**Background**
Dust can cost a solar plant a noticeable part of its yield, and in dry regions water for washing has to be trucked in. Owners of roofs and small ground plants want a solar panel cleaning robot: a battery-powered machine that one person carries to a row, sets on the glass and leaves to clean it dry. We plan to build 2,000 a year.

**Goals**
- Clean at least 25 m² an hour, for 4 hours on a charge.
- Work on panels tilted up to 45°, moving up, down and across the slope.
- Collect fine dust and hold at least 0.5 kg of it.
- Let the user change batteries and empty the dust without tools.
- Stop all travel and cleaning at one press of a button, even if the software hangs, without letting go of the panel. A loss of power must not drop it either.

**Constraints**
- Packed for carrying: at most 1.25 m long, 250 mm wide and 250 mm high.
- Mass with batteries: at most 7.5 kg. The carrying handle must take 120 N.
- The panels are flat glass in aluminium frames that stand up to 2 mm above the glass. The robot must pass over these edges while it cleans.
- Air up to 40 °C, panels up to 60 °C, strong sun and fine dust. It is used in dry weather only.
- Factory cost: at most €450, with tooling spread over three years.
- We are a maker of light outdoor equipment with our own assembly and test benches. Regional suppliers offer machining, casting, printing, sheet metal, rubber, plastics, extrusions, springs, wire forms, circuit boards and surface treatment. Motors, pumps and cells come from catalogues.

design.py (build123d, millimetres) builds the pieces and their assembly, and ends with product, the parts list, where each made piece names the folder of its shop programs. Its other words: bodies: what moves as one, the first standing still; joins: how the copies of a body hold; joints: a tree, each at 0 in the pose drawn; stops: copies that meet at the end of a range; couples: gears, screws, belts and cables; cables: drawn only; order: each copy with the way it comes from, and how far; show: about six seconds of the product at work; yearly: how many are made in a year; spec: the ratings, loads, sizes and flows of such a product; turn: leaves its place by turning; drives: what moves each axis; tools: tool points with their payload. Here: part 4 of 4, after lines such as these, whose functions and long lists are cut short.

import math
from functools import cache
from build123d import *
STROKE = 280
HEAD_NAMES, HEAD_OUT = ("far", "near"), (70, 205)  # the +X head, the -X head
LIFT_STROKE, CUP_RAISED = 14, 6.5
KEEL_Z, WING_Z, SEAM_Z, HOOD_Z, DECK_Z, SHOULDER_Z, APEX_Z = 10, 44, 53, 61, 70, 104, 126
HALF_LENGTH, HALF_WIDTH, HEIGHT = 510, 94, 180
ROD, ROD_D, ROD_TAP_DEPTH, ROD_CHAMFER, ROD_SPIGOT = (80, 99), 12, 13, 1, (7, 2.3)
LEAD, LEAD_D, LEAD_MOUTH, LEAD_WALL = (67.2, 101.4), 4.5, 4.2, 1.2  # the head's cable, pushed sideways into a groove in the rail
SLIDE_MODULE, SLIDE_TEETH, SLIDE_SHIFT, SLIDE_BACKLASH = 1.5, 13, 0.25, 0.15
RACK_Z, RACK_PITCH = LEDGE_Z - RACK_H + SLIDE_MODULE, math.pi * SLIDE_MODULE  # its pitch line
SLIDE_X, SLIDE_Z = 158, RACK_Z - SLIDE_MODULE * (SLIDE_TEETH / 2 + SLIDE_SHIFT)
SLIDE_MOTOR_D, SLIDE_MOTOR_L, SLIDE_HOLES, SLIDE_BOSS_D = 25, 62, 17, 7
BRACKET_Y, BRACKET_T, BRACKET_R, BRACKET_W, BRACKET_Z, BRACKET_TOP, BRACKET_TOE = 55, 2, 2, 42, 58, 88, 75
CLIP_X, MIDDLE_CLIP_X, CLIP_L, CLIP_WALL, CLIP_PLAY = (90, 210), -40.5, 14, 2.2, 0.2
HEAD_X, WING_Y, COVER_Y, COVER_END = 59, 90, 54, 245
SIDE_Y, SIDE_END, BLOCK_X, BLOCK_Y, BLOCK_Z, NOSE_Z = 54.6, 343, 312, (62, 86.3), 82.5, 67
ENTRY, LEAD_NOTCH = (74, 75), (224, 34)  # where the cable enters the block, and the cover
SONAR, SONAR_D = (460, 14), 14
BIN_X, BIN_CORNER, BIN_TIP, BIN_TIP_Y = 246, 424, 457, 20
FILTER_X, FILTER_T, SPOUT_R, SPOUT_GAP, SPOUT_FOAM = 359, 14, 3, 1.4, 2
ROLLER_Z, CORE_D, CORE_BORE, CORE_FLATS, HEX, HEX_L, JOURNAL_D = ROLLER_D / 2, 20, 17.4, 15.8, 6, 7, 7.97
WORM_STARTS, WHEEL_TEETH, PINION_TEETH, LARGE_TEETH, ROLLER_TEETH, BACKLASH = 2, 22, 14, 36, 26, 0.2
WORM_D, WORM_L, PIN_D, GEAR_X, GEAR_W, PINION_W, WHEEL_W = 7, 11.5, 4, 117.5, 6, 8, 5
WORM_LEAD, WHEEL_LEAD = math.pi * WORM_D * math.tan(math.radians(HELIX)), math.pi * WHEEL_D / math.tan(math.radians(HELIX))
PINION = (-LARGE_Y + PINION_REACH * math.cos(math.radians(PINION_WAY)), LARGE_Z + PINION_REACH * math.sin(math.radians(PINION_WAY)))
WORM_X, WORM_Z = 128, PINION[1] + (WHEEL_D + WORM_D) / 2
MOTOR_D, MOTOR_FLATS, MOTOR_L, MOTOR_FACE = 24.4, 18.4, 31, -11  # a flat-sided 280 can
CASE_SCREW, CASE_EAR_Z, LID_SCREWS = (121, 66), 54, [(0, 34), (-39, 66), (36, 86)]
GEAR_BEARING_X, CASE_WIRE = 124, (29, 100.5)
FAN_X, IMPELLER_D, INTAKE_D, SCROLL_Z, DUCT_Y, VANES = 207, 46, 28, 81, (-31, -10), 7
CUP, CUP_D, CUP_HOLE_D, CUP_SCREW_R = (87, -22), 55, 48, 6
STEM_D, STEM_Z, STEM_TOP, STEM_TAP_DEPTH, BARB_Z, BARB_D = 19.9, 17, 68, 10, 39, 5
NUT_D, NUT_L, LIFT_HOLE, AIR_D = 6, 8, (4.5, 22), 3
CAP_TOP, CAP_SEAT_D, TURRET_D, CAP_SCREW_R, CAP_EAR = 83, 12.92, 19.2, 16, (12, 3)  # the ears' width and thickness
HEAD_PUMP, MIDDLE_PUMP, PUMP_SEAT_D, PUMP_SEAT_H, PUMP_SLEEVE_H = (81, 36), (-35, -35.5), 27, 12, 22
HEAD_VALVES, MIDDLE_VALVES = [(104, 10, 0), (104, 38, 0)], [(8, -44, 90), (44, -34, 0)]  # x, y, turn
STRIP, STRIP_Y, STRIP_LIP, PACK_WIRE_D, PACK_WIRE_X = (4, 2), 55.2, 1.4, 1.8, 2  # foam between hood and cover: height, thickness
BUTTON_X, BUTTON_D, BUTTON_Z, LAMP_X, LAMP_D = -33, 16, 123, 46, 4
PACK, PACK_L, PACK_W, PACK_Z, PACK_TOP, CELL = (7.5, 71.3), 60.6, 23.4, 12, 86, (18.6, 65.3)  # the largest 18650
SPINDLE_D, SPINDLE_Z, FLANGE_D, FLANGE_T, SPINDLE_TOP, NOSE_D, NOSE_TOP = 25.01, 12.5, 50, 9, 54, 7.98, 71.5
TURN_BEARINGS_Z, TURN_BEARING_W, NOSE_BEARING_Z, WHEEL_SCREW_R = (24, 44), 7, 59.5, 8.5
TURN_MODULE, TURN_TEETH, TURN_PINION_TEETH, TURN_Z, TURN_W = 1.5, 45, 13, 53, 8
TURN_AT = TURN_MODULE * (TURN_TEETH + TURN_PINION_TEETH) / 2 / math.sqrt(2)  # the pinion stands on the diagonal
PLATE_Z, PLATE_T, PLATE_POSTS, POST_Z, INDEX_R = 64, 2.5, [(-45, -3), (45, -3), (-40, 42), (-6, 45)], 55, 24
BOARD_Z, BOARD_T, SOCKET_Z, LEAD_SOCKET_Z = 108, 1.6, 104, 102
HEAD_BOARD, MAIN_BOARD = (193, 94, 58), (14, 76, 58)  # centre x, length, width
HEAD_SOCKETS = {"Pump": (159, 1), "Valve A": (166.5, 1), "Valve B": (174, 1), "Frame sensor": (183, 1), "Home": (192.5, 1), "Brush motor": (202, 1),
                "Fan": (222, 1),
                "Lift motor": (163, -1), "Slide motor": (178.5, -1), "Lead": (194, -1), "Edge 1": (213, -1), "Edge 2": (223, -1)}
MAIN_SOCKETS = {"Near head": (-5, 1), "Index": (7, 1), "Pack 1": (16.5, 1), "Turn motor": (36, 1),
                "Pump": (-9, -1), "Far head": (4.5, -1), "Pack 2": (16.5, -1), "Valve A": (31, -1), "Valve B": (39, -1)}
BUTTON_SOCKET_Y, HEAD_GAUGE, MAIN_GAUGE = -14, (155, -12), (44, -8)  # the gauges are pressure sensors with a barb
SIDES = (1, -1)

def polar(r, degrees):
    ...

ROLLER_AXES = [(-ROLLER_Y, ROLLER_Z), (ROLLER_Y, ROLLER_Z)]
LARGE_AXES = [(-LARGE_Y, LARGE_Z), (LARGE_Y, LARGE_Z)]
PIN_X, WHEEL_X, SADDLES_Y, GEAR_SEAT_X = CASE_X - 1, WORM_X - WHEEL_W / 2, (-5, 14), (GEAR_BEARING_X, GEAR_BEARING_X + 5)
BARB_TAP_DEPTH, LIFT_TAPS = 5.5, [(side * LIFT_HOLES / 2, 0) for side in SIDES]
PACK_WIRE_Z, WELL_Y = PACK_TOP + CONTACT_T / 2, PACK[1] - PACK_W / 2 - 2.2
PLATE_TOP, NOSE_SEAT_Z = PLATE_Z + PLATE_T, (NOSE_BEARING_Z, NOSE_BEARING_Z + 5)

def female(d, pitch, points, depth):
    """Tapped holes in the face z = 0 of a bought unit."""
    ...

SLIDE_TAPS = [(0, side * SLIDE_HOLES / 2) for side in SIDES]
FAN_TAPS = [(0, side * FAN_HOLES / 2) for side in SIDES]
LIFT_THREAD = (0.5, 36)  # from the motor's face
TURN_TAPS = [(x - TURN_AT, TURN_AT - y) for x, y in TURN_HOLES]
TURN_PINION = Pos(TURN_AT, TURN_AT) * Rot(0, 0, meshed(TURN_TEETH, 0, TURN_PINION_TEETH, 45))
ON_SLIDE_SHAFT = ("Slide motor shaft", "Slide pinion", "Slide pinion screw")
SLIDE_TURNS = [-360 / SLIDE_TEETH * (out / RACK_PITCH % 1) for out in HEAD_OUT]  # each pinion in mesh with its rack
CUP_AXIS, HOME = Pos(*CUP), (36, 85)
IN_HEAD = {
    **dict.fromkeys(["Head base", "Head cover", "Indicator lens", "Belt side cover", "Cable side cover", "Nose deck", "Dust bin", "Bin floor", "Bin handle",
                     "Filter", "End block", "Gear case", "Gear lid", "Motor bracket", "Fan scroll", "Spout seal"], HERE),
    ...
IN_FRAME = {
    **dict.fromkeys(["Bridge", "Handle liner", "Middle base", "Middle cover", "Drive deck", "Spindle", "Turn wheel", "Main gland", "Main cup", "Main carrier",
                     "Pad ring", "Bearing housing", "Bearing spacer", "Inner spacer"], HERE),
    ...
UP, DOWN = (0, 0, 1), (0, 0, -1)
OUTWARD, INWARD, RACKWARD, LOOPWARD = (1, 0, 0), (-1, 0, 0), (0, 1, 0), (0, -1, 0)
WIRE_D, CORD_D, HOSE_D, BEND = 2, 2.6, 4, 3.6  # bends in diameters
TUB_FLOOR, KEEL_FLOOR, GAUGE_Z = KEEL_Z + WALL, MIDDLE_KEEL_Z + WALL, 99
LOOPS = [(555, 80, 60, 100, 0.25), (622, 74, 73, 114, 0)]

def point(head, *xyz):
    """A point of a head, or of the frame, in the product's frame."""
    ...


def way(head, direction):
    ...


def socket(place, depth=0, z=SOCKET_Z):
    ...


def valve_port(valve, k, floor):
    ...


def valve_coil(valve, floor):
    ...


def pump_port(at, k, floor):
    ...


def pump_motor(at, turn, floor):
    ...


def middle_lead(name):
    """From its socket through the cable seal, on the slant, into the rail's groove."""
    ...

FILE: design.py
# Diameter, one end, [straight run from it, corners, straight run to the other], the other end
HEAD_RUNS = {
    "lead": (LEAD_D, socket(HEAD_SOCKETS["Lead"], z=LEAD_SOCKET_Z), [16, (221, -49, 65), (239, -62, 62), (311, -75, 62), 9],
             ((SIDE_END, -ENTRY[0], ENTRY[1]), INWARD)),
    "cup hose": (HOSE_D, ((CUP[0], CUP[1] + STEM_D / 2 + 12, BARB_Z), RACKWARD), [13, (67, 18, 55), (79, 16, 78), 18], valve_port(HEAD_VALVES[0], 0, TUB_FLOOR)),
    "link hose": (HOSE_D, valve_port(HEAD_VALVES[0], 2, TUB_FLOOR), [15, 15], valve_port(HEAD_VALVES[1], 0, TUB_FLOOR)),
    "suction hose": (HOSE_D, valve_port(HEAD_VALVES[0], 1, TUB_FLOOR), [41, 17], pump_port(HEAD_PUMP, 1, TUB_FLOOR)),
    "pressure hose": (HOSE_D, valve_port(HEAD_VALVES[1], 1, TUB_FLOOR), [45, 13], pump_port(HEAD_PUMP, 0, TUB_FLOOR)),
    "gauge hose": (HOSE_D, valve_port(HEAD_VALVES[1], 2, TUB_FLOOR), [11, (108, -13, 87), (105, -46, 103), (145, -48, 95), (158, -30, 82), 10],
                   ((*HEAD_GAUGE, GAUGE_Z), DOWN)),
    "pump": (WIRE_D, socket(HEAD_SOCKETS["Pump"]), [6, (109, 46, 98), (99, 50, 82), 7], pump_motor(HEAD_PUMP, 45, TUB_FLOOR)),
    "valve a": (WIRE_D, socket(HEAD_SOCKETS["Valve A"]), [11, (110, 34, 108), (105, 3, 79), (104, -6, 47), 5], valve_coil(HEAD_VALVES[0], TUB_FLOOR)),
    "valve b": (WIRE_D, socket(HEAD_SOCKETS["Valve B"]), [6, (145, 47, 94), (113, 49, 82), (100, 24, 68), 8], valve_coil(HEAD_VALVES[1], TUB_FLOOR)),
    "frame sensor": (WIRE_D, socket(HEAD_SOCKETS["Frame sensor"]), [10, (111, 44, 102), (110, 20, 80), (112, 5, 82), 9],
                     ((CASE_SCREW[0] - 6.5, -4, TUB_FLOOR + 1.5), INWARD)),
    "home": (WIRE_D, socket(HEAD_SOCKETS["Home"]), [11, (122, 47, 102), 7], ((HEAD_X + 4, HOME[0], HOME[1] + 6), UP)),
    "brush": (WIRE_D, socket(HEAD_SOCKETS["Brush motor"]), [6, (188, 38, 99), (177, 36, 99), (157, 31, 100), 8],
              ((WORM_X + 3, MOTOR_FACE + MOTOR_L, CASE_WIRE[1]), RACKWARD)),
    "fan": (WIRE_D, socket(HEAD_SOCKETS["Fan"]), [9, 20], ((FAN_X, 14, SCROLL_Z + 6), RACKWARD)),
    "lift": (CORD_D, socket(HEAD_SOCKETS["Lift motor"]), [12, 9], ((CUP[0], CUP[1] - 5, CAP_TOP + 24), LOOPWARD)),
    "slide": (CORD_D, socket(HEAD_SOCKETS["Slide motor"]), [10, 31], ((SLIDE_X + 9, BRACKET_Y - SLIDE_MOTOR_L, SLIDE_Z + 6), LOOPWARD)),
    "edge 1": (WIRE_D, socket(HEAD_SOCKETS["Edge 1"]), [7, (232, -46, 67), (243, -60, 58), (276, -65, 56), (336, -63, 51), (436, -62, 57), 6],
               ((SONAR[0], -SONAR[1] - SONAR_D / 2, SEAM_Z + 2), LOOPWARD)),
    "edge 2": (WIRE_D, socket(HEAD_SOCKETS["Edge 2"]), [6, (233, -43, 70), (241, -57, 64), (295, -67, 59), (330, -74, 57), (387, -75, 57),
                                                        (442, -58, 52), (454, -19, 59), 10], ((SONAR[0] - SONAR_D / 2, SONAR[1], SEAM_Z + 2), INWARD)),
}
MIDDLE_RUNS = {
    "far lead": middle_lead("Far head"),
    "near lead": middle_lead("Near head"),
    "cup hose": (HOSE_D, ((0, 0, NOSE_TOP + 10.5), UP), [25, 22], valve_port(MIDDLE_VALVES[0], 2, KEEL_FLOOR)),
    "link hose": (HOSE_D, valve_port(MIDDLE_VALVES[0], 0, KEEL_FLOOR), [15, 15], valve_port(MIDDLE_VALVES[1], 0, KEEL_FLOOR)),
    "suction hose": (HOSE_D, valve_port(MIDDLE_VALVES[0], 1, KEEL_FLOOR), [4, (-4, -37, 104), 15], pump_port(MIDDLE_PUMP, 1, KEEL_FLOOR)),
    "pressure hose": (HOSE_D, valve_port(MIDDLE_VALVES[1], 1, KEEL_FLOOR), [11, (-15, -17, 92), (-24, -20, 103), 18], pump_port(MIDDLE_PUMP, 0, KEEL_FLOOR)),
    "gauge hose": (HOSE_D, valve_port(MIDDLE_VALVES[1], 2, KEEL_FLOOR), [7, (40, -25, 80), 8], ((*MAIN_GAUGE, GAUGE_Z), DOWN)),
    "pack 1": (WIRE_D, socket(MAIN_SOCKETS["Pack 1"], 7), [19.5, 19], ((PACK[0], PACK[1] - 4.5, PACK_WIRE_Z), LOOPWARD)),
    "pack 2": (WIRE_D, socket(MAIN_SOCKETS["Pack 2"], 7), [14, 20], ((-PACK[0], 4.5 - PACK[1], PACK_WIRE_Z), RACKWARD)),
    "turn": (CORD_D, socket(MAIN_SOCKETS["Turn motor"]), [10, (14, 41, 96), (-10, 42, 95), (-48, 47, 93), 9],
             ((TURN_AT - 69, TURN_AT, PLATE_TOP + 18), INWARD)),
    "index": (WIRE_D, socket(MAIN_SOCKETS["Index"]), [9, (-5, 38, 97), (-34, 13, 87), 9], ((-INDEX_R - 6, 0, PLATE_TOP + 1.5), INWARD)),
    "pump": (WIRE_D, socket(MAIN_SOCKETS["Pump"]), [6, (-12, -39, 83), (-15, -37, 57), 5], pump_motor(MIDDLE_PUMP, 0, KEEL_FLOOR)),
    "valve a": (WIRE_D, socket(MAIN_SOCKETS["Valve A"]), [13, 8], valve_coil(MIDDLE_VALVES[0], KEEL_FLOOR)),
    "valve b": (WIRE_D, socket(MAIN_SOCKETS["Valve B"]), [12, 9], valve_coil(MIDDLE_VALVES[1], KEEL_FLOOR)),
    "button": (WIRE_D, ((MAIN_BOARD[0] - MAIN_BOARD[1] / 2, BUTTON_SOCKET_Y, SOCKET_Z), INWARD), [15, (-43, -11, 92), 12],
               ((BUTTON_X, 0, BUTTON_Z - 19), DOWN)),
}
# Packs, motors without encoder, coils and the button have single wires; the other runs are sheathed, with 3 to 6 cores.
PAIR = {"red": (0.4, 0.4, 0.4), "black": (-0.4, -0.4, -0.4)}
SINGLE_WIRES = {**dict.fromkeys(["brush", "pump", "valve a", "valve b", "button"], PAIR),
                "fan": {"red": (1.4, 0, 0), "black": (0, 0, 0), "yellow": (-1.4, 0, 0)},
                **{f"pack {k}": {"red": (-side * PACK_WIRE_X, 0, 0), "black": (side * PACK_WIRE_X, 0, 0)} for k, side in zip((1, 2), SIDES)}}


# Each run has a plug at its board, and slack to lift the cover and reach it; both are left out here
def laid(head, d, start, corners, end):
    """The points of a run, with its direction at each: both ends, and where each bend begins and ends."""
    (a, out), (b, back) = [map(Vector, tip) for tip in (start, end)]
    line = [a, a + out * corners[0], *map(Vector, corners[1:-1]), b + back * corners[-1], b]
    stops = [(a, out)]
    for before, corner, after in zip(line, line[1:], line[2:]):
        come, go = (corner - before).normalized(), (after - corner).normalized()
        reach = BEND * d * math.tan(math.radians(come.get_angle(go)) / 2)
        stops += [(corner - come * reach, come), (corner + go * reach, go)]
    stops = [stop for stop, following in zip(stops, stops[1:] + [(b, None)]) if stop is stops[0] or min((stop[0] - other).length for other in (a,
            following[0])) > 1.5]
    body = "frame" if head is None else f"{HEAD_NAMES[head]} head"
    return [[body, point(head, *at), way(head, [round(v, 3) for v in along])] for at, along in stops + [(b, -back)]]


def strands(head, name, d, through):
    """The cable or hose of a run, or its single wires side by side."""
    if name not in SINGLE_WIRES:
        return [{"d": d, "finish": "clear silicone" if "hose" in name else "#d8d8d0 plastic" if name == "lead" else "black rubber", "through": through}]
    return [{"d": PACK_WIRE_D if "pack" in name else 1.3, "finish": f"{colour} plastic",
             "through": [[body, [u + v for u, v in zip(at, way(head, shift))], along] for body, at, along in through]}
            for colour, shift in SINGLE_WIRES[name].items()]


def head_cables(h):
    runs = {name: laid(h, *run) for name, run in HEAD_RUNS.items()}
    runs["cup hose"] = [[f"{HEAD_NAMES[h]} cup", *runs["cup hose"][0][1:]], *runs["cup hose"][2:]]
    # The lead lies in the rail's groove, leaves through the yoke, and comes back to the head in a loop that rolls out with it.
    x, y, low, high, rise = LOOPS[h]
    loop = [["frame", way(h, (HALF_LENGTH + 5, -LEAD[0], LEAD[1])), way(h, OUTWARD)], ["frame", way(h, (x, -LEAD[0] - 2, high)), way(h, OUTWARD)],
            [f"{HEAD_NAMES[h]} head", way(h, (x, -y, low)), way(h, (-1, 0, rise))]]
    back = [[body, at, [-v for v in along]] for body, at, along in runs["lead"][::-1]]
    runs["lead"] = laid(None, *MIDDLE_RUNS[f"{HEAD_NAMES[h]} lead"]) + loop + back
    return [cable for name, through in runs.items() for cable in strands(h, name, HEAD_RUNS[name][0], through)]


# Rails: each 10.9 V pack, 10 A ("pack 1", "pack 2"), passes an ideal diode and a switch to a 10 A fuse, so neither pack can charge the other.
#   The battery rail feeds pumps, valves and logic, 2 A. The drive rail branches from it through a switch and feeds the other motors, 7.7 A with all at their limits.
#   A 13 V TVS on each head board clamps the drive rail when a slide motor brakes or its head is pushed by hand.
#   Each module's pump and valves, 0.55 A, have a 1.5 A fuse of their own. Both kinds of board have a conformal coat.
#   Each board makes its own 5 V, 0.3 A (sensors) and 3.3 V, 0.1 A (controller, encoders, gauge).
#   A head's five-core lead carries the drive rail (3.1 A, fused at 4), the battery rail (0.65 A, fused at 1.5), their return and RS-485, on plugs of 5 A a pin.
# Stop: any press of the button ("button") clears a latch that opens the drive rail, with no help from a controller; the cups keep their hold.
#   A long press then vents the cups and opens the packs' switches.
# Main board: turn motor and encoder, DRV8870 held to 1.5 A ("turn"); pump and two valves, a low-side switch each ("pump", "valve a", "valve b");
#   index sensor ("index").
# Head board: slide motor and encoder, DRV8870, 0.85 A ("slide"); lift motor and encoder, DRV8870, 0.33 A ("lift"); brush motor, DRV8870, 1.2 A ("brush");
#   fan, 0.7 A and a speed signal ("fan"); pump and valves as above; inputs for the edge sensors ("edge 1", "edge 2"), the frame sensor and the home sensor ("home").
#   The lift finds its top stop slowly, at a third of its current, and then counts its way, so it never drives into a stop.
# Mean draw: fans 2 x 4 W, brushes 2 x 6.5 W and the turn 3 W for 70% of the time, and 2 W for slides, pumps and logic: 19 W, or 4 hours on 76 Wh.
# Air in each module: cup, filter, through ports of valves A and B, gauge; valve A opens to the pump's suction side, valve B to its pressure side.
#   Unpowered, both hold the vacuum. Each release blows the filter clean. Before each set-down the pump draws through the open cup:
#   a gauge that then shows vacuum means a blocked filter, and the robot keeps the hold that it has and calls.
# At -60 kPa the main cup pulls 500 N and a small one 120 N. The main cup lets go only when both small cups show -60 kPa, and they only when it does.
#   On 45 degrees, with full bins, the robot slides with 49 N. The small cups hold 6.7 N m about the line through them, on pads of radius 23.
#   The robot steps only where its inertial sensor shows 25 degrees at most across that line, which asks 2.8 N m.
#   On a steeper panel it changes lane by steps that lie within 30 degrees of the fall line.
CABLES = head_cables(0) + head_cables(1) + [cable for name, run in MIDDLE_RUNS.items() if "lead" not in name for cable in strands(None, name, run[0],
        laid(None, *run))]


# ---------------------------------------------------------------- product

GREY, CREAM, DARK = "#c3c7ce plastic", "#ece8bd plastic", "#2a2c30 plastic"


def made(material, finish, *names):
    return {name: {"folder": name.lower().replace(" ", "_"), "material": material, "finish": finish} for name in names}


def standard(size, *names):
    return {name: {"bought": size} for name in names}


def bought(label, material, finish, grams, **more):
    return {"bought": label, "material": material, "finish": finish, "grams": grams, **more}


def motor(name, moving, label, grams, taps=(), threads=()):
    return {name: bought(label, "steel", "zinc steel", grams[0], threads=list(taps)),
            f"{name} {moving}": bought(label, "steel", "steel", grams[1], threads=list(threads))}


def copies(name, head=None):
    """The names of a piece's copies in one head, or in the frame."""
    each = len(IN_HEAD.get(name, []))
    first, count = (2 * each, len(IN_FRAME[name])) if head is None else (head * each, each)
    return [f"{name}-{first + k + 1}" for k in range(count)]


PIECES = {
    **made("ASA", GREY, "Bridge", "Handle liner", "Yoke", "Middle cover", "Battery case", "Battery foot", "Head base", "Head cover",
           "Nose deck", "Dust bin", "Bin floor"),
    **made("ASA", "#dfe2e6 plastic", "Battery hood"),
    **made("ASA", CREAM, "Belt side cover", "Cable side cover"),
    **made("ASA", "#f0742c plastic", "Bin handle"),
    **made("PC-ABS", DARK, "Fan scroll", "Impeller"),
    **made("PC", "#8d939c plastic", "Indicator lens"),
    **made("PA6-GF30", GREY, "Middle base", "Gear case", "Gear lid", "Drive deck", "Turn wheel", "Main carrier", "Small gland", "Small carrier", "Lift cap"),
    **made("acetal (POM)", "white plastic", "Slide clip", "Worm wheel", "Large gear", "Roller gear", "Roller plug", "Lift sleeve"),
    **made("acetal (POM)", GREY, "End block"),
    **made("silicone", "#d5d8d4 plastic", "Main cup", "Small cup", "Pump sleeve", "Cable seal"),
    **made("aluminium 6063-T6", "#d4d6dc anodised aluminium", "Rail"),
    **made("aluminium 6063-T6", "aluminium", "Roller core"),
    **made("aluminium 6061-T6", "aluminium", "Guide rod", "Rack", "Spindle", "Bearing housing", "Bearing spacer", "Inner spacer", "Cup stem"),
    **made("aluminium 5052-H32", "aluminium", "Motor bracket", "Main gland", "Pad ring"),
    **made("free-cutting steel 11SMnPb30", "zinc steel", "Turn pinion", "Slide pinion"),
    **made("FR4", "green", "Main board", "Head board"),
    **motor("Turn motor", "shaft", "worm gear motor 4632-370, 12 V, 1.5 N m at 16 rpm, self-locking, with Hall encoder", (160, 8),
            female(3, 0.5, TURN_TAPS, 6)),
    **motor("Slide motor", "shaft", "gear motor 25GA-370, 12 V, 100:1, 0.8 N m at 60 rpm, with Hall encoder", (105, 2), female(3, 0.5, SLIDE_TAPS, 5)),
    **motor("Brush motor", "worm", "DC motor FC-280, 12 V, 7 mN m at 7000 rpm, with two-start steel worm of module 1", (44, 4)),
    **motor("Fan motor", "shaft", "brushless motor 2815 with built-in driver, 12 V 8 W, 12000 rpm", (33, 1.3), female(3, 0.5, FAN_TAPS, 5)),
    **motor("Lift motor", "shaft", "gear motor N20, 12 V, 100:1, 35 mN m at 250 rpm, with M4 lead screw shaft and Hall encoder", (13, 3),
            female(1.6, 0.35, LIFT_TAPS, 3),
            [{"male": True, "d": 4, "pitch": 0.7, "from": [0, 0, LIFT_THREAD[0]], "to": [0, 0, LIFT_THREAD[1]]}]),
    # The stem's bore is filled with grease for the lead screw: 0.42 mN m a newton. Stem and rack get a dry PTFE film, which gathers no dust.
    "Lead nut": bought("knurled brass press nut M4 x 8", "brass", "brass", 1.2,
                       threads=[{"male": False, "d": 4, "pitch": 0.7, "from": [0, 0, 0], "to": [0, 0, NUT_L]}]),
    "Brush": bought("helical nanofibre brush sleeve 56 x 280, bore 20", "nylon", "#4a4340 plastic", 55),
    "Filter": bought("pleated fine dust filter F9, 80% of 1 um, 14 thick, in a moulded foam rim", "polyurethane foam", "white plastic", 10),
    "Spout seal": bought("self-adhesive closed-cell foam strip 3 x 2", "EPDM foam", "black rubber", 0.06),
    "Cover strip": bought("self-adhesive closed-cell foam strip 4 x 2", "EPDM foam", "black rubber", 0.1),
    "Stem wiper": bought("felt washer 19.5 x 25 x 1.5", "felt", "grey felt", 0.1),
    "Spindle seal": bought("rotary shaft seal 8 x 14 x 4, NBR, packed with silicone grease", "rubber NBR", "black rubber", 1),
    "Cell pack": bought("lithium-ion pack 3S1P 18650, 10.9 V 3.5 Ah 10 A, with protection board and thermistor", "lithium-ion cells", "blue plastic", 155),
    "Battery contact": bought("spring contact block, 4 poles, 10 A", "PBT", DARK, 2),
    "Vacuum pump": bought("diaphragm vacuum pump 370, 12 V 4 W, 2.5 L/min, -70 kPa", "steel", "zinc steel", 62),
    "Valve": bought("solenoid valve 3/2, 12 V 1 W, with through port", "steel", "zinc steel", 18),
    "Barb": bought("hose barb M3 for 4 mm tube, with thread sealant", "brass", "brass", 1.3,
                   threads=[{"male": True, "d": 3, "pitch": 0.5, "from": [0, 0, 0], "to": [0, 0, -4]}]),
    "Power button": bought("sealed push button 16 mm, momentary, 2 A", "PA6", "#f0742c plastic", 6,
                           threads=[{"male": True, "d": BUTTON_D, "pitch": 1, "from": [0, 0, 0], "to": [0, 0, -12]}]),
    "Button nut": bought("ring nut M16 x 1", "brass", "brass", 2, threads=[{"male": False, "d": BUTTON_D, "pitch": 1, "from": [0, 0, 0], "to": [0, 0, 3]}]),
    "Light pipe": bought("light pipe 4 x 15", "PC", "#6d737c plastic", 0.2),
    "Edge sensor": bought("ultrasonic distance sensor 14 mm, 5 V, sealed", "ABS", DARK, 4),
    # It tells a bright module frame from the dark cells, 8 mm over the glass in a sweep and 17 in a step.
    "Frame sensor": bought("infrared reflective sensor module, 5 V, 2 to 25 mm", "FR4", "green", 2),
    "Hall sensor": bought("Hall switch module, 5 V", "PBT", DARK, 1),
    "Rod buffer": bought("rubber buffer ring 12 x 16 x 10", "rubber", "black rubber", 1),
    "Grommet": bought("split strain relief grommet for 4.5 mm cable, 6 mm hole", "rubber EPDM", "black rubber", 0.2),
    "Air filter": bought("sintered polyethylene filter disc 6 x 2, 80 um", "HDPE", "white plastic", 0.05),
    **standard("FOOT 6x2", "Home buffer"),
    **standard("MAGNET 6x3", "Magnet"),
    **standard("ORING 17x1.5", "Stem seal"),
    **standard("ORING 46x1.5", "Flange seal"),
    **standard("BEARING 6805", "Turn bearing inner", "Turn bearing outer"),
    **standard("BEARING 6800", "Gear bearing inner", "Gear bearing outer"),
    **standard("BEARING 688", "End bearing inner", "End bearing outer", "Nose bearing inner", "Nose bearing outer"),
    **standard("BEARING 683", "Worm bearing inner", "Worm bearing outer"),
    **standard("BEARING 624", "Lift bearing inner", "Lift bearing outer"),
    **standard("ISO4035 M4", "Thrust nut"),
    **standard("ISO2338 4x8", "Stem key"),
    **standard("ISO2338 4x14", "Gear pin"),
    **standard("ISO2338 4x24", "Wheel pin"),
    **standard("TAPPING 2.9x9.5", *[f"{use} screw" for use in ("Cover", "Wing", "Bracket", "Case", "Lid", "Scroll", "Sleeve", "Valve", "Deck", "Bridge",
                                                               "Liner", "Block", "Housing")]),
    **standard("TAPPING 2.9x13", "Clip screw", "Rail end screw", "Cap screw"),
    **standard("TAPPING 2.2x6.5", "Board screw"),
    # All machine screws and set screws come with a nylon locking patch.
    **standard("ISO4026 M3x3", "Slide pinion screw"),
    **standard("ISO4026 M3x4", "Pinion screw"),
    **standard("ISO7045 M1.6x4", "Lift motor screw"),
    **standard("ISO7045 M3x6", "Slide motor screw", "Fan motor screw", "Tower screw"),
    **standard("ISO7045 M3x8", "Turn motor screw"),
    **standard("ISO7045 M3x10", "Wheel screw", "Rack screw"),
    "Rod screw": bought("flanged button head screw ISO 7380-2 M4 x 12", "steel", "blackened steel", 1.9,
                        threads=[{"male": True, "d": 4, "pitch": 0.7, "from": [0, 0, 0], "to": [0, 0, -12]}]),
    **standard("ISO10642 M3x16", "Small cup screw"),
    **standard("ISO10642 M4x14", "Main cup screw"),
}


def put(head, names, direction=None, travel=20, **more):
    """One step of the order: the copies of these pieces, or single copies, or a group."""
    items = [item for name in names.split(", ") for item in ([name] if name[0] == "@" or name[-1].isdigit() else copies(name, head))]
    return {"put": items, **({"from": way(head, direction), "travel": travel} if direction else {}), **more}


def built(head, name, steps, direction=None, travel=20, **more):
    """A group that is built aside, and the step that puts it in."""
    return [{"group": name, "steps": steps}, put(head, "@" + name, direction, travel, **more)]


def air_joins(head, base):
    sleeve, = copies("Pump sleeve", head)
    return [[sleeve, base, "press"], [*copies("Vacuum pump", head), sleeve, "press"]]


def air_steps(head):
    return [put(head, "Pump sleeve", UP, 100), put(head, "Vacuum pump", UP, 100), put(head, "Valve", UP, 100), put(head, "Valve screw", UP, 100)]


def cleaning_head(h):
    """The bodies, joints, couples, drives, joins and order of one head."""
    head = HEAD_NAMES[h]
    all_of = lambda name: copies(name, h)
    one = lambda name, k=0: all_of(name)[k]
    bodies, joints = {}, []

    def moves(name, kind, parts, at, axis, on=f"{head} head", **more):
        bodies[f"{head} {name}"] = parts
        joints.append({"name": f"{head} {name}", "type": kind, "on": on, "moves": f"{head} {name}", "at": point(h, *at), "axis": way(h, axis), **more})

    moves("head", "slide", [], (CLIP_X[0], *ROD), OUTWARD, on="frame", range=[-HEAD_OUT[h], STROKE - HEAD_OUT[h]])
    moves("pinion", "hinge", [one(name) for name in ON_SLIDE_SHAFT], (SLIDE_X, BRACKET_Y, SLIDE_Z), RACKWARD)
    moves("cup", "slide", [copy for name in ("Cup stem", "Lead nut", "Stem key", "Barb", "Stem seal", "Air filter", "Small gland", "Small cup",
                                             "Small carrier", "Small cup screw") for copy in all_of(name)], (*CUP, BARB_Z), DOWN, range=[0, LIFT_STROKE])
    moves("lift screw", "hinge", [one("Lift motor shaft"), *all_of("Thrust nut"), one("Lift bearing inner")], (*CUP, CAP_TOP), UP)
    moves("fan", "hinge", [one("Fan motor shaft"), one("Impeller")], (FAN_X, 0, SCROLL_Z), UP)
    moves("worm", "hinge", [one("Brush motor worm"), one("Worm bearing inner")], (WORM_X, MOTOR_FACE, WORM_Z), LOOPWARD)
    moves("worm wheel", "hinge", all_of("Worm wheel"), (WHEEL_X, *PINION), OUTWARD)
    for k in (0, 1):
        moves(f"large gear {k + 1}", "hinge", [one("Large gear", k)], (GEAR_X + GEAR_W / 2, *LARGE_AXES[k]), OUTWARD)
        parts = [one(name, k) for name in ("Roller gear", "Gear bearing inner", "Roller core", "Brush",
                                           "End bearing inner")] + all_of("Roller plug")[2 * k:2 * k + 2]
        moves(f"roller {k + 1}", "hinge", parts, (GEAR_BEARING_X + 2.5, *ROLLER_AXES[k]), OUTWARD)
    moving = sum(bodies.values(), [])
    bodies[f"{head} head"] = [copy for name in IN_HEAD for copy in all_of(name) if copy not in moving]

    follows = lambda name, drive, ratio, *between: {"follows": f"{head} {name}", "drive": f"{head} {drive}", "ratio": ratio, "between": list(between)}
    couples = [
        follows("large gear 1", "roller 1", -ROLLER_TEETH / LARGE_TEETH, one("Large gear"), one("Roller gear")),
        follows("large gear 2", "large gear 1", -1, one("Large gear", 1), one("Large gear")),
        follows("roller 2", "large gear 2", -LARGE_TEETH / ROLLER_TEETH, one("Roller gear", 1), one("Large gear", 1)),
        follows("worm wheel", "large gear 1", -LARGE_TEETH / PINION_TEETH, one("Worm wheel"), one("Large gear")),
        follows("worm", "worm wheel", -WHEEL_TEETH / WORM_STARTS, one("Brush motor worm"), one("Worm wheel")),
        follows("pinion", "head", -360 / (SLIDE_TEETH * RACK_PITCH), one("Slide pinion"), copies("Rack")[h]),
        follows("lift screw", "cup", 360 / 0.7, one("Lift motor shaft"), one("Lead nut")),
    ]
    drive = lambda joint, unit, shaft, **rating: {"joint": f"{head} {joint}", "by": [one(unit), one(f"{unit} {shaft}")], **rating}
    drives = [
        drive("head", "Slide motor", "shaft", rated=36, peak=80, speed=60),  # 0.8 N m on a radius of 9.75; a full head on 45 degrees asks 21 N
        drive("cup", "Lift motor", "shaft", rated=60, peak=110, speed=2.9),  # raising the robot asks 44 N of the cup nearer the middle
        drive("roller 1", "Brush motor", "worm", rated=0.1, peak=0.2, speed=2050),  # 20.4:1 at an efficiency of 0.7, for the pair; 14 mN m at 1.2 A
        drive("fan", "Fan motor", "shaft", rated=0.005, peak=0.012, speed=72000),
    ]
    stops = [
        {"joint": f"{head} head", "at": -HEAD_OUT[h], "between": [one("Head base"), copies("Home buffer")[2 * h]]},
        {"joint": f"{head} head", "at": STROKE - HEAD_OUT[h], "between": [one("Slide clip", 2), copies("Rod buffer")[2 * h]]},
        *[{"joint": f"{head} cup", "at": end, "between": [one("Stem key"), one("Lift sleeve")]} for end in (0, LIFT_STROKE)],
    ]
    joins = [[one(a), one(b), how] for a, b, how in (
        ("Indicator lens", "Head cover", "glue"), ("Hall sensor", "Head cover", "glue"), ("Frame sensor", "Head base", "glue"),
        ("Bin handle", "Dust bin", "glue"), ("Bin floor", "Dust bin", "snap"),
        ("Impeller", "Fan motor shaft", "glue"), ("Spout seal", "Fan scroll", "glue"), ("Wheel pin", "Gear case", "press"),
        ("Worm bearing inner", "Brush motor worm", "press"), ("Grommet", "Cable side cover", "press"),
        ("Lead nut", "Cup stem", "press"), ("Stem key", "Cup stem", "press"), ("Lift bearing outer", "Lift cap", "press"))]
    # Two nuts clamp the lift bearing's inner ring, with the motor's shaft in the middle of its end float; both are set with high-strength thread locker.
    joins += [[nut, one("Lift motor shaft"), "glue"] for nut in all_of("Thrust nut")]
    joins += air_joins(h, one("Head base"))
    # The gear pins, the gears' inner rings and the roller plugs are light push fits, no tighter than the moulding scatters. Shoulders and the lid
    # shut them in, and flats carry the torque
    for k in (0, 1):
        joins += [[one(a, k), one(b), how] for a, b, how in (
            ("Edge sensor", "Head base", "glue"), ("Magnet", "Head base", "glue"), ("Gear pin", "Gear case", "press"), ("Gear bearing outer", "Gear case",
                    "press"), ("End bearing outer", "End block", "press"))]
        joins += [[one("Magnet", k + 2), one("Bin floor"), "glue"], [one("Magnet", k + 2), one("Magnet", k), "magnet"],
                  [one("Brush", k), one("Roller core", k), "glue"],
                  [one("Gear bearing inner", k), one("Roller gear", k), "press"],
                  *[[one("Roller plug", 2 * k + end), one("Roller core", k), "press"] for end in (0, 1)]]

    step = lambda *args, **more: put(h, *args, **more)
    group = lambda name, *args, **more: built(h, f"{head} {name}", *args, **more)
    order = [
        step("Head base"), step(", ".join(all_of("Magnet")[:2]), UP), step("Edge sensor", UP, 30), step("Frame sensor", UP, 60),
        *group("lift", [
            step("Lift sleeve"),
            *group("lift drive", [
                step("Lift cap"), step("Lift motor, Lift motor shaft", UP, 40), step("Lift motor screw", DOWN, 40), step(one("Thrust nut"), DOWN, 40),
                step("Lift bearing inner, Lift bearing outer", DOWN, 40), step(one("Thrust nut", 1), DOWN, 40)], UP, 40),
            step("Cap screw", UP, 50),
            *group("stem", [step("Cup stem"), step("Lead nut", UP)], DOWN, 60), step("Stem key", LOOPWARD), step("Barb", RACKWARD),
            step("Stem wiper", DOWN)], UP, 100),
        step("Sleeve screw", UP, 100),
        *group("gearbox", [
            step("Gear case"), step("Gear bearing outer, Gear bearing inner", INWARD), step("Gear pin, Wheel pin", INWARD, 30),
            *group("worm unit", [step("Brush motor, Brush motor worm"), step("Worm bearing inner, Worm bearing outer", LOOPWARD)], INWARD, 30),
            step("Worm wheel", INWARD, lead=WHEEL_LEAD, at=point(h, WHEEL_X, *PINION)),
            step("Roller gear", INWARD), step(one("Large gear"), INWARD), step(one("Large gear", 1), INWARD), step("Gear lid", INWARD),
            step("Lid screw", INWARD)], UP, 60),
        step("Case screw", UP, 70),
        *group("fan unit", [step("Fan scroll"), step("Fan motor, Fan motor shaft", UP), step("Fan motor screw", DOWN, 30), step("Impeller", DOWN),
                            step("Spout seal", UP, 30)], UP, 60),
        step("Scroll screw", DOWN, 70),
        *group("slide drive", [step("Motor bracket"), step("Slide motor, Slide motor shaft", LOOPWARD), step("Slide motor screw", RACKWARD),
                               step("Slide pinion", RACKWARD), step("Slide pinion screw", (polar(1, SLIDE_TURNS[h])[1], 0, polar(1, SLIDE_TURNS[h])[0]))], UP, 60),
        step("Bracket screw", UP, 60),
        *air_steps(h),
        step("Belt side cover", UP, 80), step("Cable side cover", UP, 80), step("Grommet", OUTWARD, 160), step("Nose deck", UP, 30),
        step("Wing screw", DOWN, 50),
        step("Head board", UP, 30), step("Board screw", UP, 30),  # all leads and hoses are plugged in now, with the cover off
        *group("cover", [step("Head cover"), step("Indicator lens", UP), step("Hall sensor", DOWN, 40)], UP, 60),
        step("Cover screw", UP, 70),
        step("Slide clip", UP, 50), step("Clip screw", UP, 50),
        step("Stem seal", DOWN), step("Small gland", DOWN), step("Small cup", DOWN),
        *group("carrier", [step("Small carrier"), step("Air filter", UP)], DOWN), step("Small cup screw", DOWN),
        *[item for k in (0, 1) for item in group(f"roller {k + 1} unit", [
            step(one("Roller core", k)), step(one("Brush", k), OUTWARD, 290), step(one("Roller plug", 2 * k), INWARD),
            step(one("Roller plug", 2 * k + 1), OUTWARD)],
            path=[way(h, (HEX_L, 0, 0)), [0, 0, -60]])],
        *group("end unit", [step("End block"), step("End bearing outer, End bearing inner", INWARD)], OUTWARD, 70), step("Block screw", DOWN, 50),
        *group("bin", [
            step("Dust bin"), step("Bin handle", UP, 25), step("Filter", DOWN, 65),
            *group("bin cover", [step("Bin floor"), step(", ".join(all_of("Magnet")[2:]), DOWN)], DOWN, 35)], UP, 70),
    ]
    return {"bodies": bodies, "joints": joints, "couples": couples, "drives": drives, "stops": stops, "joins": joins,
            "order": built(h, f"{head} head", order, OUTWARD, 520)}


FAR, NEAR = cleaning_head(0), cleaning_head(1)
of_heads = lambda key: FAR[key] + NEAR[key]
INDEX_MAGNET, *HOME_MAGNETS = copies("Magnet")
CUP_PARTS = [INDEX_MAGNET] + [copy for name in ("Main cup", "Main carrier", "Main gland", "Main cup screw", "Air filter", "Flange seal", "Spindle",
                                                "Pad ring", "Inner spacer", "Turn bearing inner", "Nose bearing inner", "Turn wheel", "Wheel screw")
                              for copy in copies(name)]
PINION_PARTS = ["Turn motor shaft-1", "Turn pinion-1", "Pinion screw-1"]
step = lambda *args, **more: put(None, *args, **more)
ORDER = [
    step("Middle base"),
    *built(None, "turn bearings", [step("Bearing housing"), step("Turn bearing outer-2, Turn bearing inner-2", DOWN, 35), step("Bearing spacer", DOWN, 30),
                                   step("Inner spacer", DOWN, 30), step("Turn bearing outer-1, Turn bearing inner-1", DOWN)], UP, 80),
    # A tube backs the upper inner ring while the spindle is pressed in; the inner spacer backs the lower.
    step("Housing screw", UP, 50), step("Spindle", DOWN, 60),
    *built(None, "wheel", [step("Turn wheel"), step(INDEX_MAGNET, UP)], UP, 50), step("Wheel screw", UP, 50), *air_steps(None),
    *built(None, "turn drive", [step("Drive deck"), step("Spindle seal", DOWN), step("Nose bearing outer, Nose bearing inner", DOWN),
                                step("Turn motor, Turn motor shaft", UP, 50),
                                step("Turn motor screw", DOWN), step("Turn pinion", DOWN), step("Pinion screw", (*polar(1, TURN_PINION.orientation.Z), 0)),
                                step("Hall sensor", UP, 50)], UP, 50),
    step("Deck screw", DOWN, 50), step("Main board", UP), step("Board screw", UP), step("Flange seal", DOWN), step("Main gland", DOWN),
    *built(None, "main rubber", [step("Main cup"), step("Pad ring", UP)], DOWN),
    *built(None, "carrier", [step("Main carrier"), step("Air filter", UP)], DOWN), step("Main cup screw", DOWN),

    *[item for k in (1, 2) for item in built(None, f"hood {k}", [step(f"Battery hood-{k}"), step(f"Battery contact-{k}", DOWN, 40),
                                                                 put(k - 1, f"Cover strip-{k}", LOOPWARD)], UP, 80)],
    step("Wing screw", DOWN, 50), step("Slide clip", UP, 50), step("Clip screw", UP, 50),
    *[put(h, ", ".join(copies("Home buffer")[2 * h:2 * h + 2]), OUTWARD) for h in (0, 1)],
    # The rods go through the middle's clips in plain view. Each finished head is slid on to them and its lead plugged in; then the middle is closed.
    step("Guide rod", OUTWARD, 1100), *of_heads("order"),
    *built(None, "middle top", [step("Middle cover"), step("Power button", UP, 25), step("Button nut", DOWN, 60), step("Light pipe", UP),
                                step(", ".join(HOME_MAGNETS), DOWN, 40), step("Cable seal", DOWN, 50)], UP, 80),
    step("Cover screw", UP, 70), *[put(h, ", ".join(copies("Rod buffer")[2 * h:2 * h + 2]), OUTWARD, 30) for h in (0, 1)],
    # The frame comes down over all, the leads are pushed into the rails' grooves, and each yoke takes its lead through the slit.
    *built(None, "frame", [step("Bridge"), step("Handle liner", DOWN, 90), step("Liner screw", DOWN, 100), step("Rail", DOWN, 50),
                           step("Bridge screw", DOWN, 60), step("Rack", DOWN, 30), step("Rack screw", DOWN, 30)], UP, 90),
    step("Tower screw", DOWN, 100),
    *[item for h in (0, 1) for item in (put(h, f"Yoke-{h + 1}", OUTWARD, 300),
                                        put(h, ", ".join(copies("Rod screw")[2 * h:2 * h + 2] + copies("Rail end screw")[2 * h:2 * h + 2]), OUTWARD, 200),
                                        put(h, copies("Grommet")[h], OUTWARD, 200))],
    *[item for k in (1, 2) for item in built(None, f"battery {k}",
                                             [step(f"Battery case-{k}"), step(f"Cell pack-{k}", DOWN, 80), step(f"Battery foot-{k}", DOWN, 45)], DOWN, 90)],
]
JOINS = [
    [INDEX_MAGNET, "Turn wheel-1", "glue"], ["Light pipe-1", "Middle cover-1", "glue"], [*copies("Hall sensor"), "Drive deck-1", "glue"],
    ["Nose bearing outer-1", "Drive deck-1", "press"], ["Spindle seal-1", "Drive deck-1", "press"],
    *air_joins(None, "Middle base-1"), *[[magnet, "Middle cover-1", "glue"] for magnet in HOME_MAGNETS],
    *[[buffer, "Middle base-1", "glue"] for buffer in copies("Home buffer")],
    *[[f"Rod buffer-{k + 1}", f"Guide rod-{rod}", "press"] for k, rod in enumerate((1, 2, 2, 1))],
    *[join for k in (1, 2) for join in (
        [f"Turn bearing outer-{k}", "Bearing housing-1", "press"], [f"Turn bearing inner-{k}", "Spindle-1", "press"],
        [f"Battery contact-{k}", f"Battery hood-{k}", "glue"], [copies("Grommet")[k - 1], f"Yoke-{k}", "press"],
        [f"Cover strip-{k}", f"Battery hood-{k}", "glue"],
        [f"Battery foot-{k}", f"Battery case-{k}", "weld"],  # ultrasonic; its ridge is drawn melted flat
        [f"Battery foot-{k}", "Middle base-1", "snap"])],
]

RUNNING = lambda turns: {"far roller 1": 360 * turns, "near roller 1": 360 * turns, "far fan": 1440 * turns, "near fan": 1440 * turns}

product = {
    "name": "Solar panel cleaning robot",
    "yearly": 2000,
    "pieces": PIECES,
    "bodies": {"cup": CUP_PARTS, "frame": [copy for name in IN_FRAME for copy in copies(name) if copy not in CUP_PARTS + PINION_PARTS],
               "turn pinion": PINION_PARTS, **FAR["bodies"], **NEAR["bodies"]},
    "joins": JOINS + of_heads("joins"),
    "joints": [
        {"name": "turn", "type": "hinge", "on": "cup", "moves": "frame", "at": [0, 0, sum(TURN_BEARINGS_Z) / 2 + 3.5], "axis": UP},
        {"name": "turn pinion", "type": "hinge", "on": "frame", "moves": "turn pinion", "at": [TURN_AT, TURN_AT, PLATE_TOP], "axis": UP},
        *of_heads("joints"),
    ],
    "stops": of_heads("stops"),
    "couples": [{"follows": "turn pinion", "drive": "turn", "ratio": TURN_TEETH / TURN_PINION_TEETH, "between": ["Turn pinion-1", "Turn wheel-1"]},
                *of_heads("couples")],
    # The turn has no brake of its own: the gearmotor's worm locks itself
    "drives": [{"joint": "turn", "by": ["Turn motor-1", "Turn motor shaft-1"], "rated": 4.7, "peak": 8, "speed": 28, "brake": True}, *of_heads("drives")],
    "tools": [{"on": f"Dust bin-{h + 1}", "at": point(h, (BIN_X + FILTER_X - FILTER_T / 2) / 2, 0, 80), "payload_kg": 0.3} for h in (0, 1)],  # 270 ml of dust, up to the weir
    "cables": CABLES,
    "order": ORDER,
    "show": [
        {"move": {"far head": -HEAD_OUT[0], "near head": -HEAD_OUT[1]}, "seconds": 1},
        {"move": {"turn": 180, **RUNNING(3)}, "seconds": 2, "steady": True},
        {"move": {"far head": STROKE - HEAD_OUT[0], "near head": STROKE - HEAD_OUT[1], **RUNNING(5)}, "seconds": 1.2},
        {"move": {"turn": 360, **RUNNING(8)}, "seconds": 2, "steady": True},
        {"move": {"far head": 0, "near head": 0}, "seconds": 1},
        {"move": {"far cup": CUP_RAISED, "near cup": CUP_RAISED}, "seconds": 0.5},
    ],
    "spec": {"grams": 6200, "size": [None, 2 * HALF_WIDTH, HEIGHT], "volts": 10.9, "watts": 19, "run_hours": 4,
             "loads": [{"joint": "turn", "newton_metres": 4.7}, {"on": "Bridge-1", "newtons": 120, "way": UP, "at": [0, 0, HEIGHT]},
                       {"joint": "far head", "newtons": 80}, {"joint": "far cup", "newtons": 60}]},
}
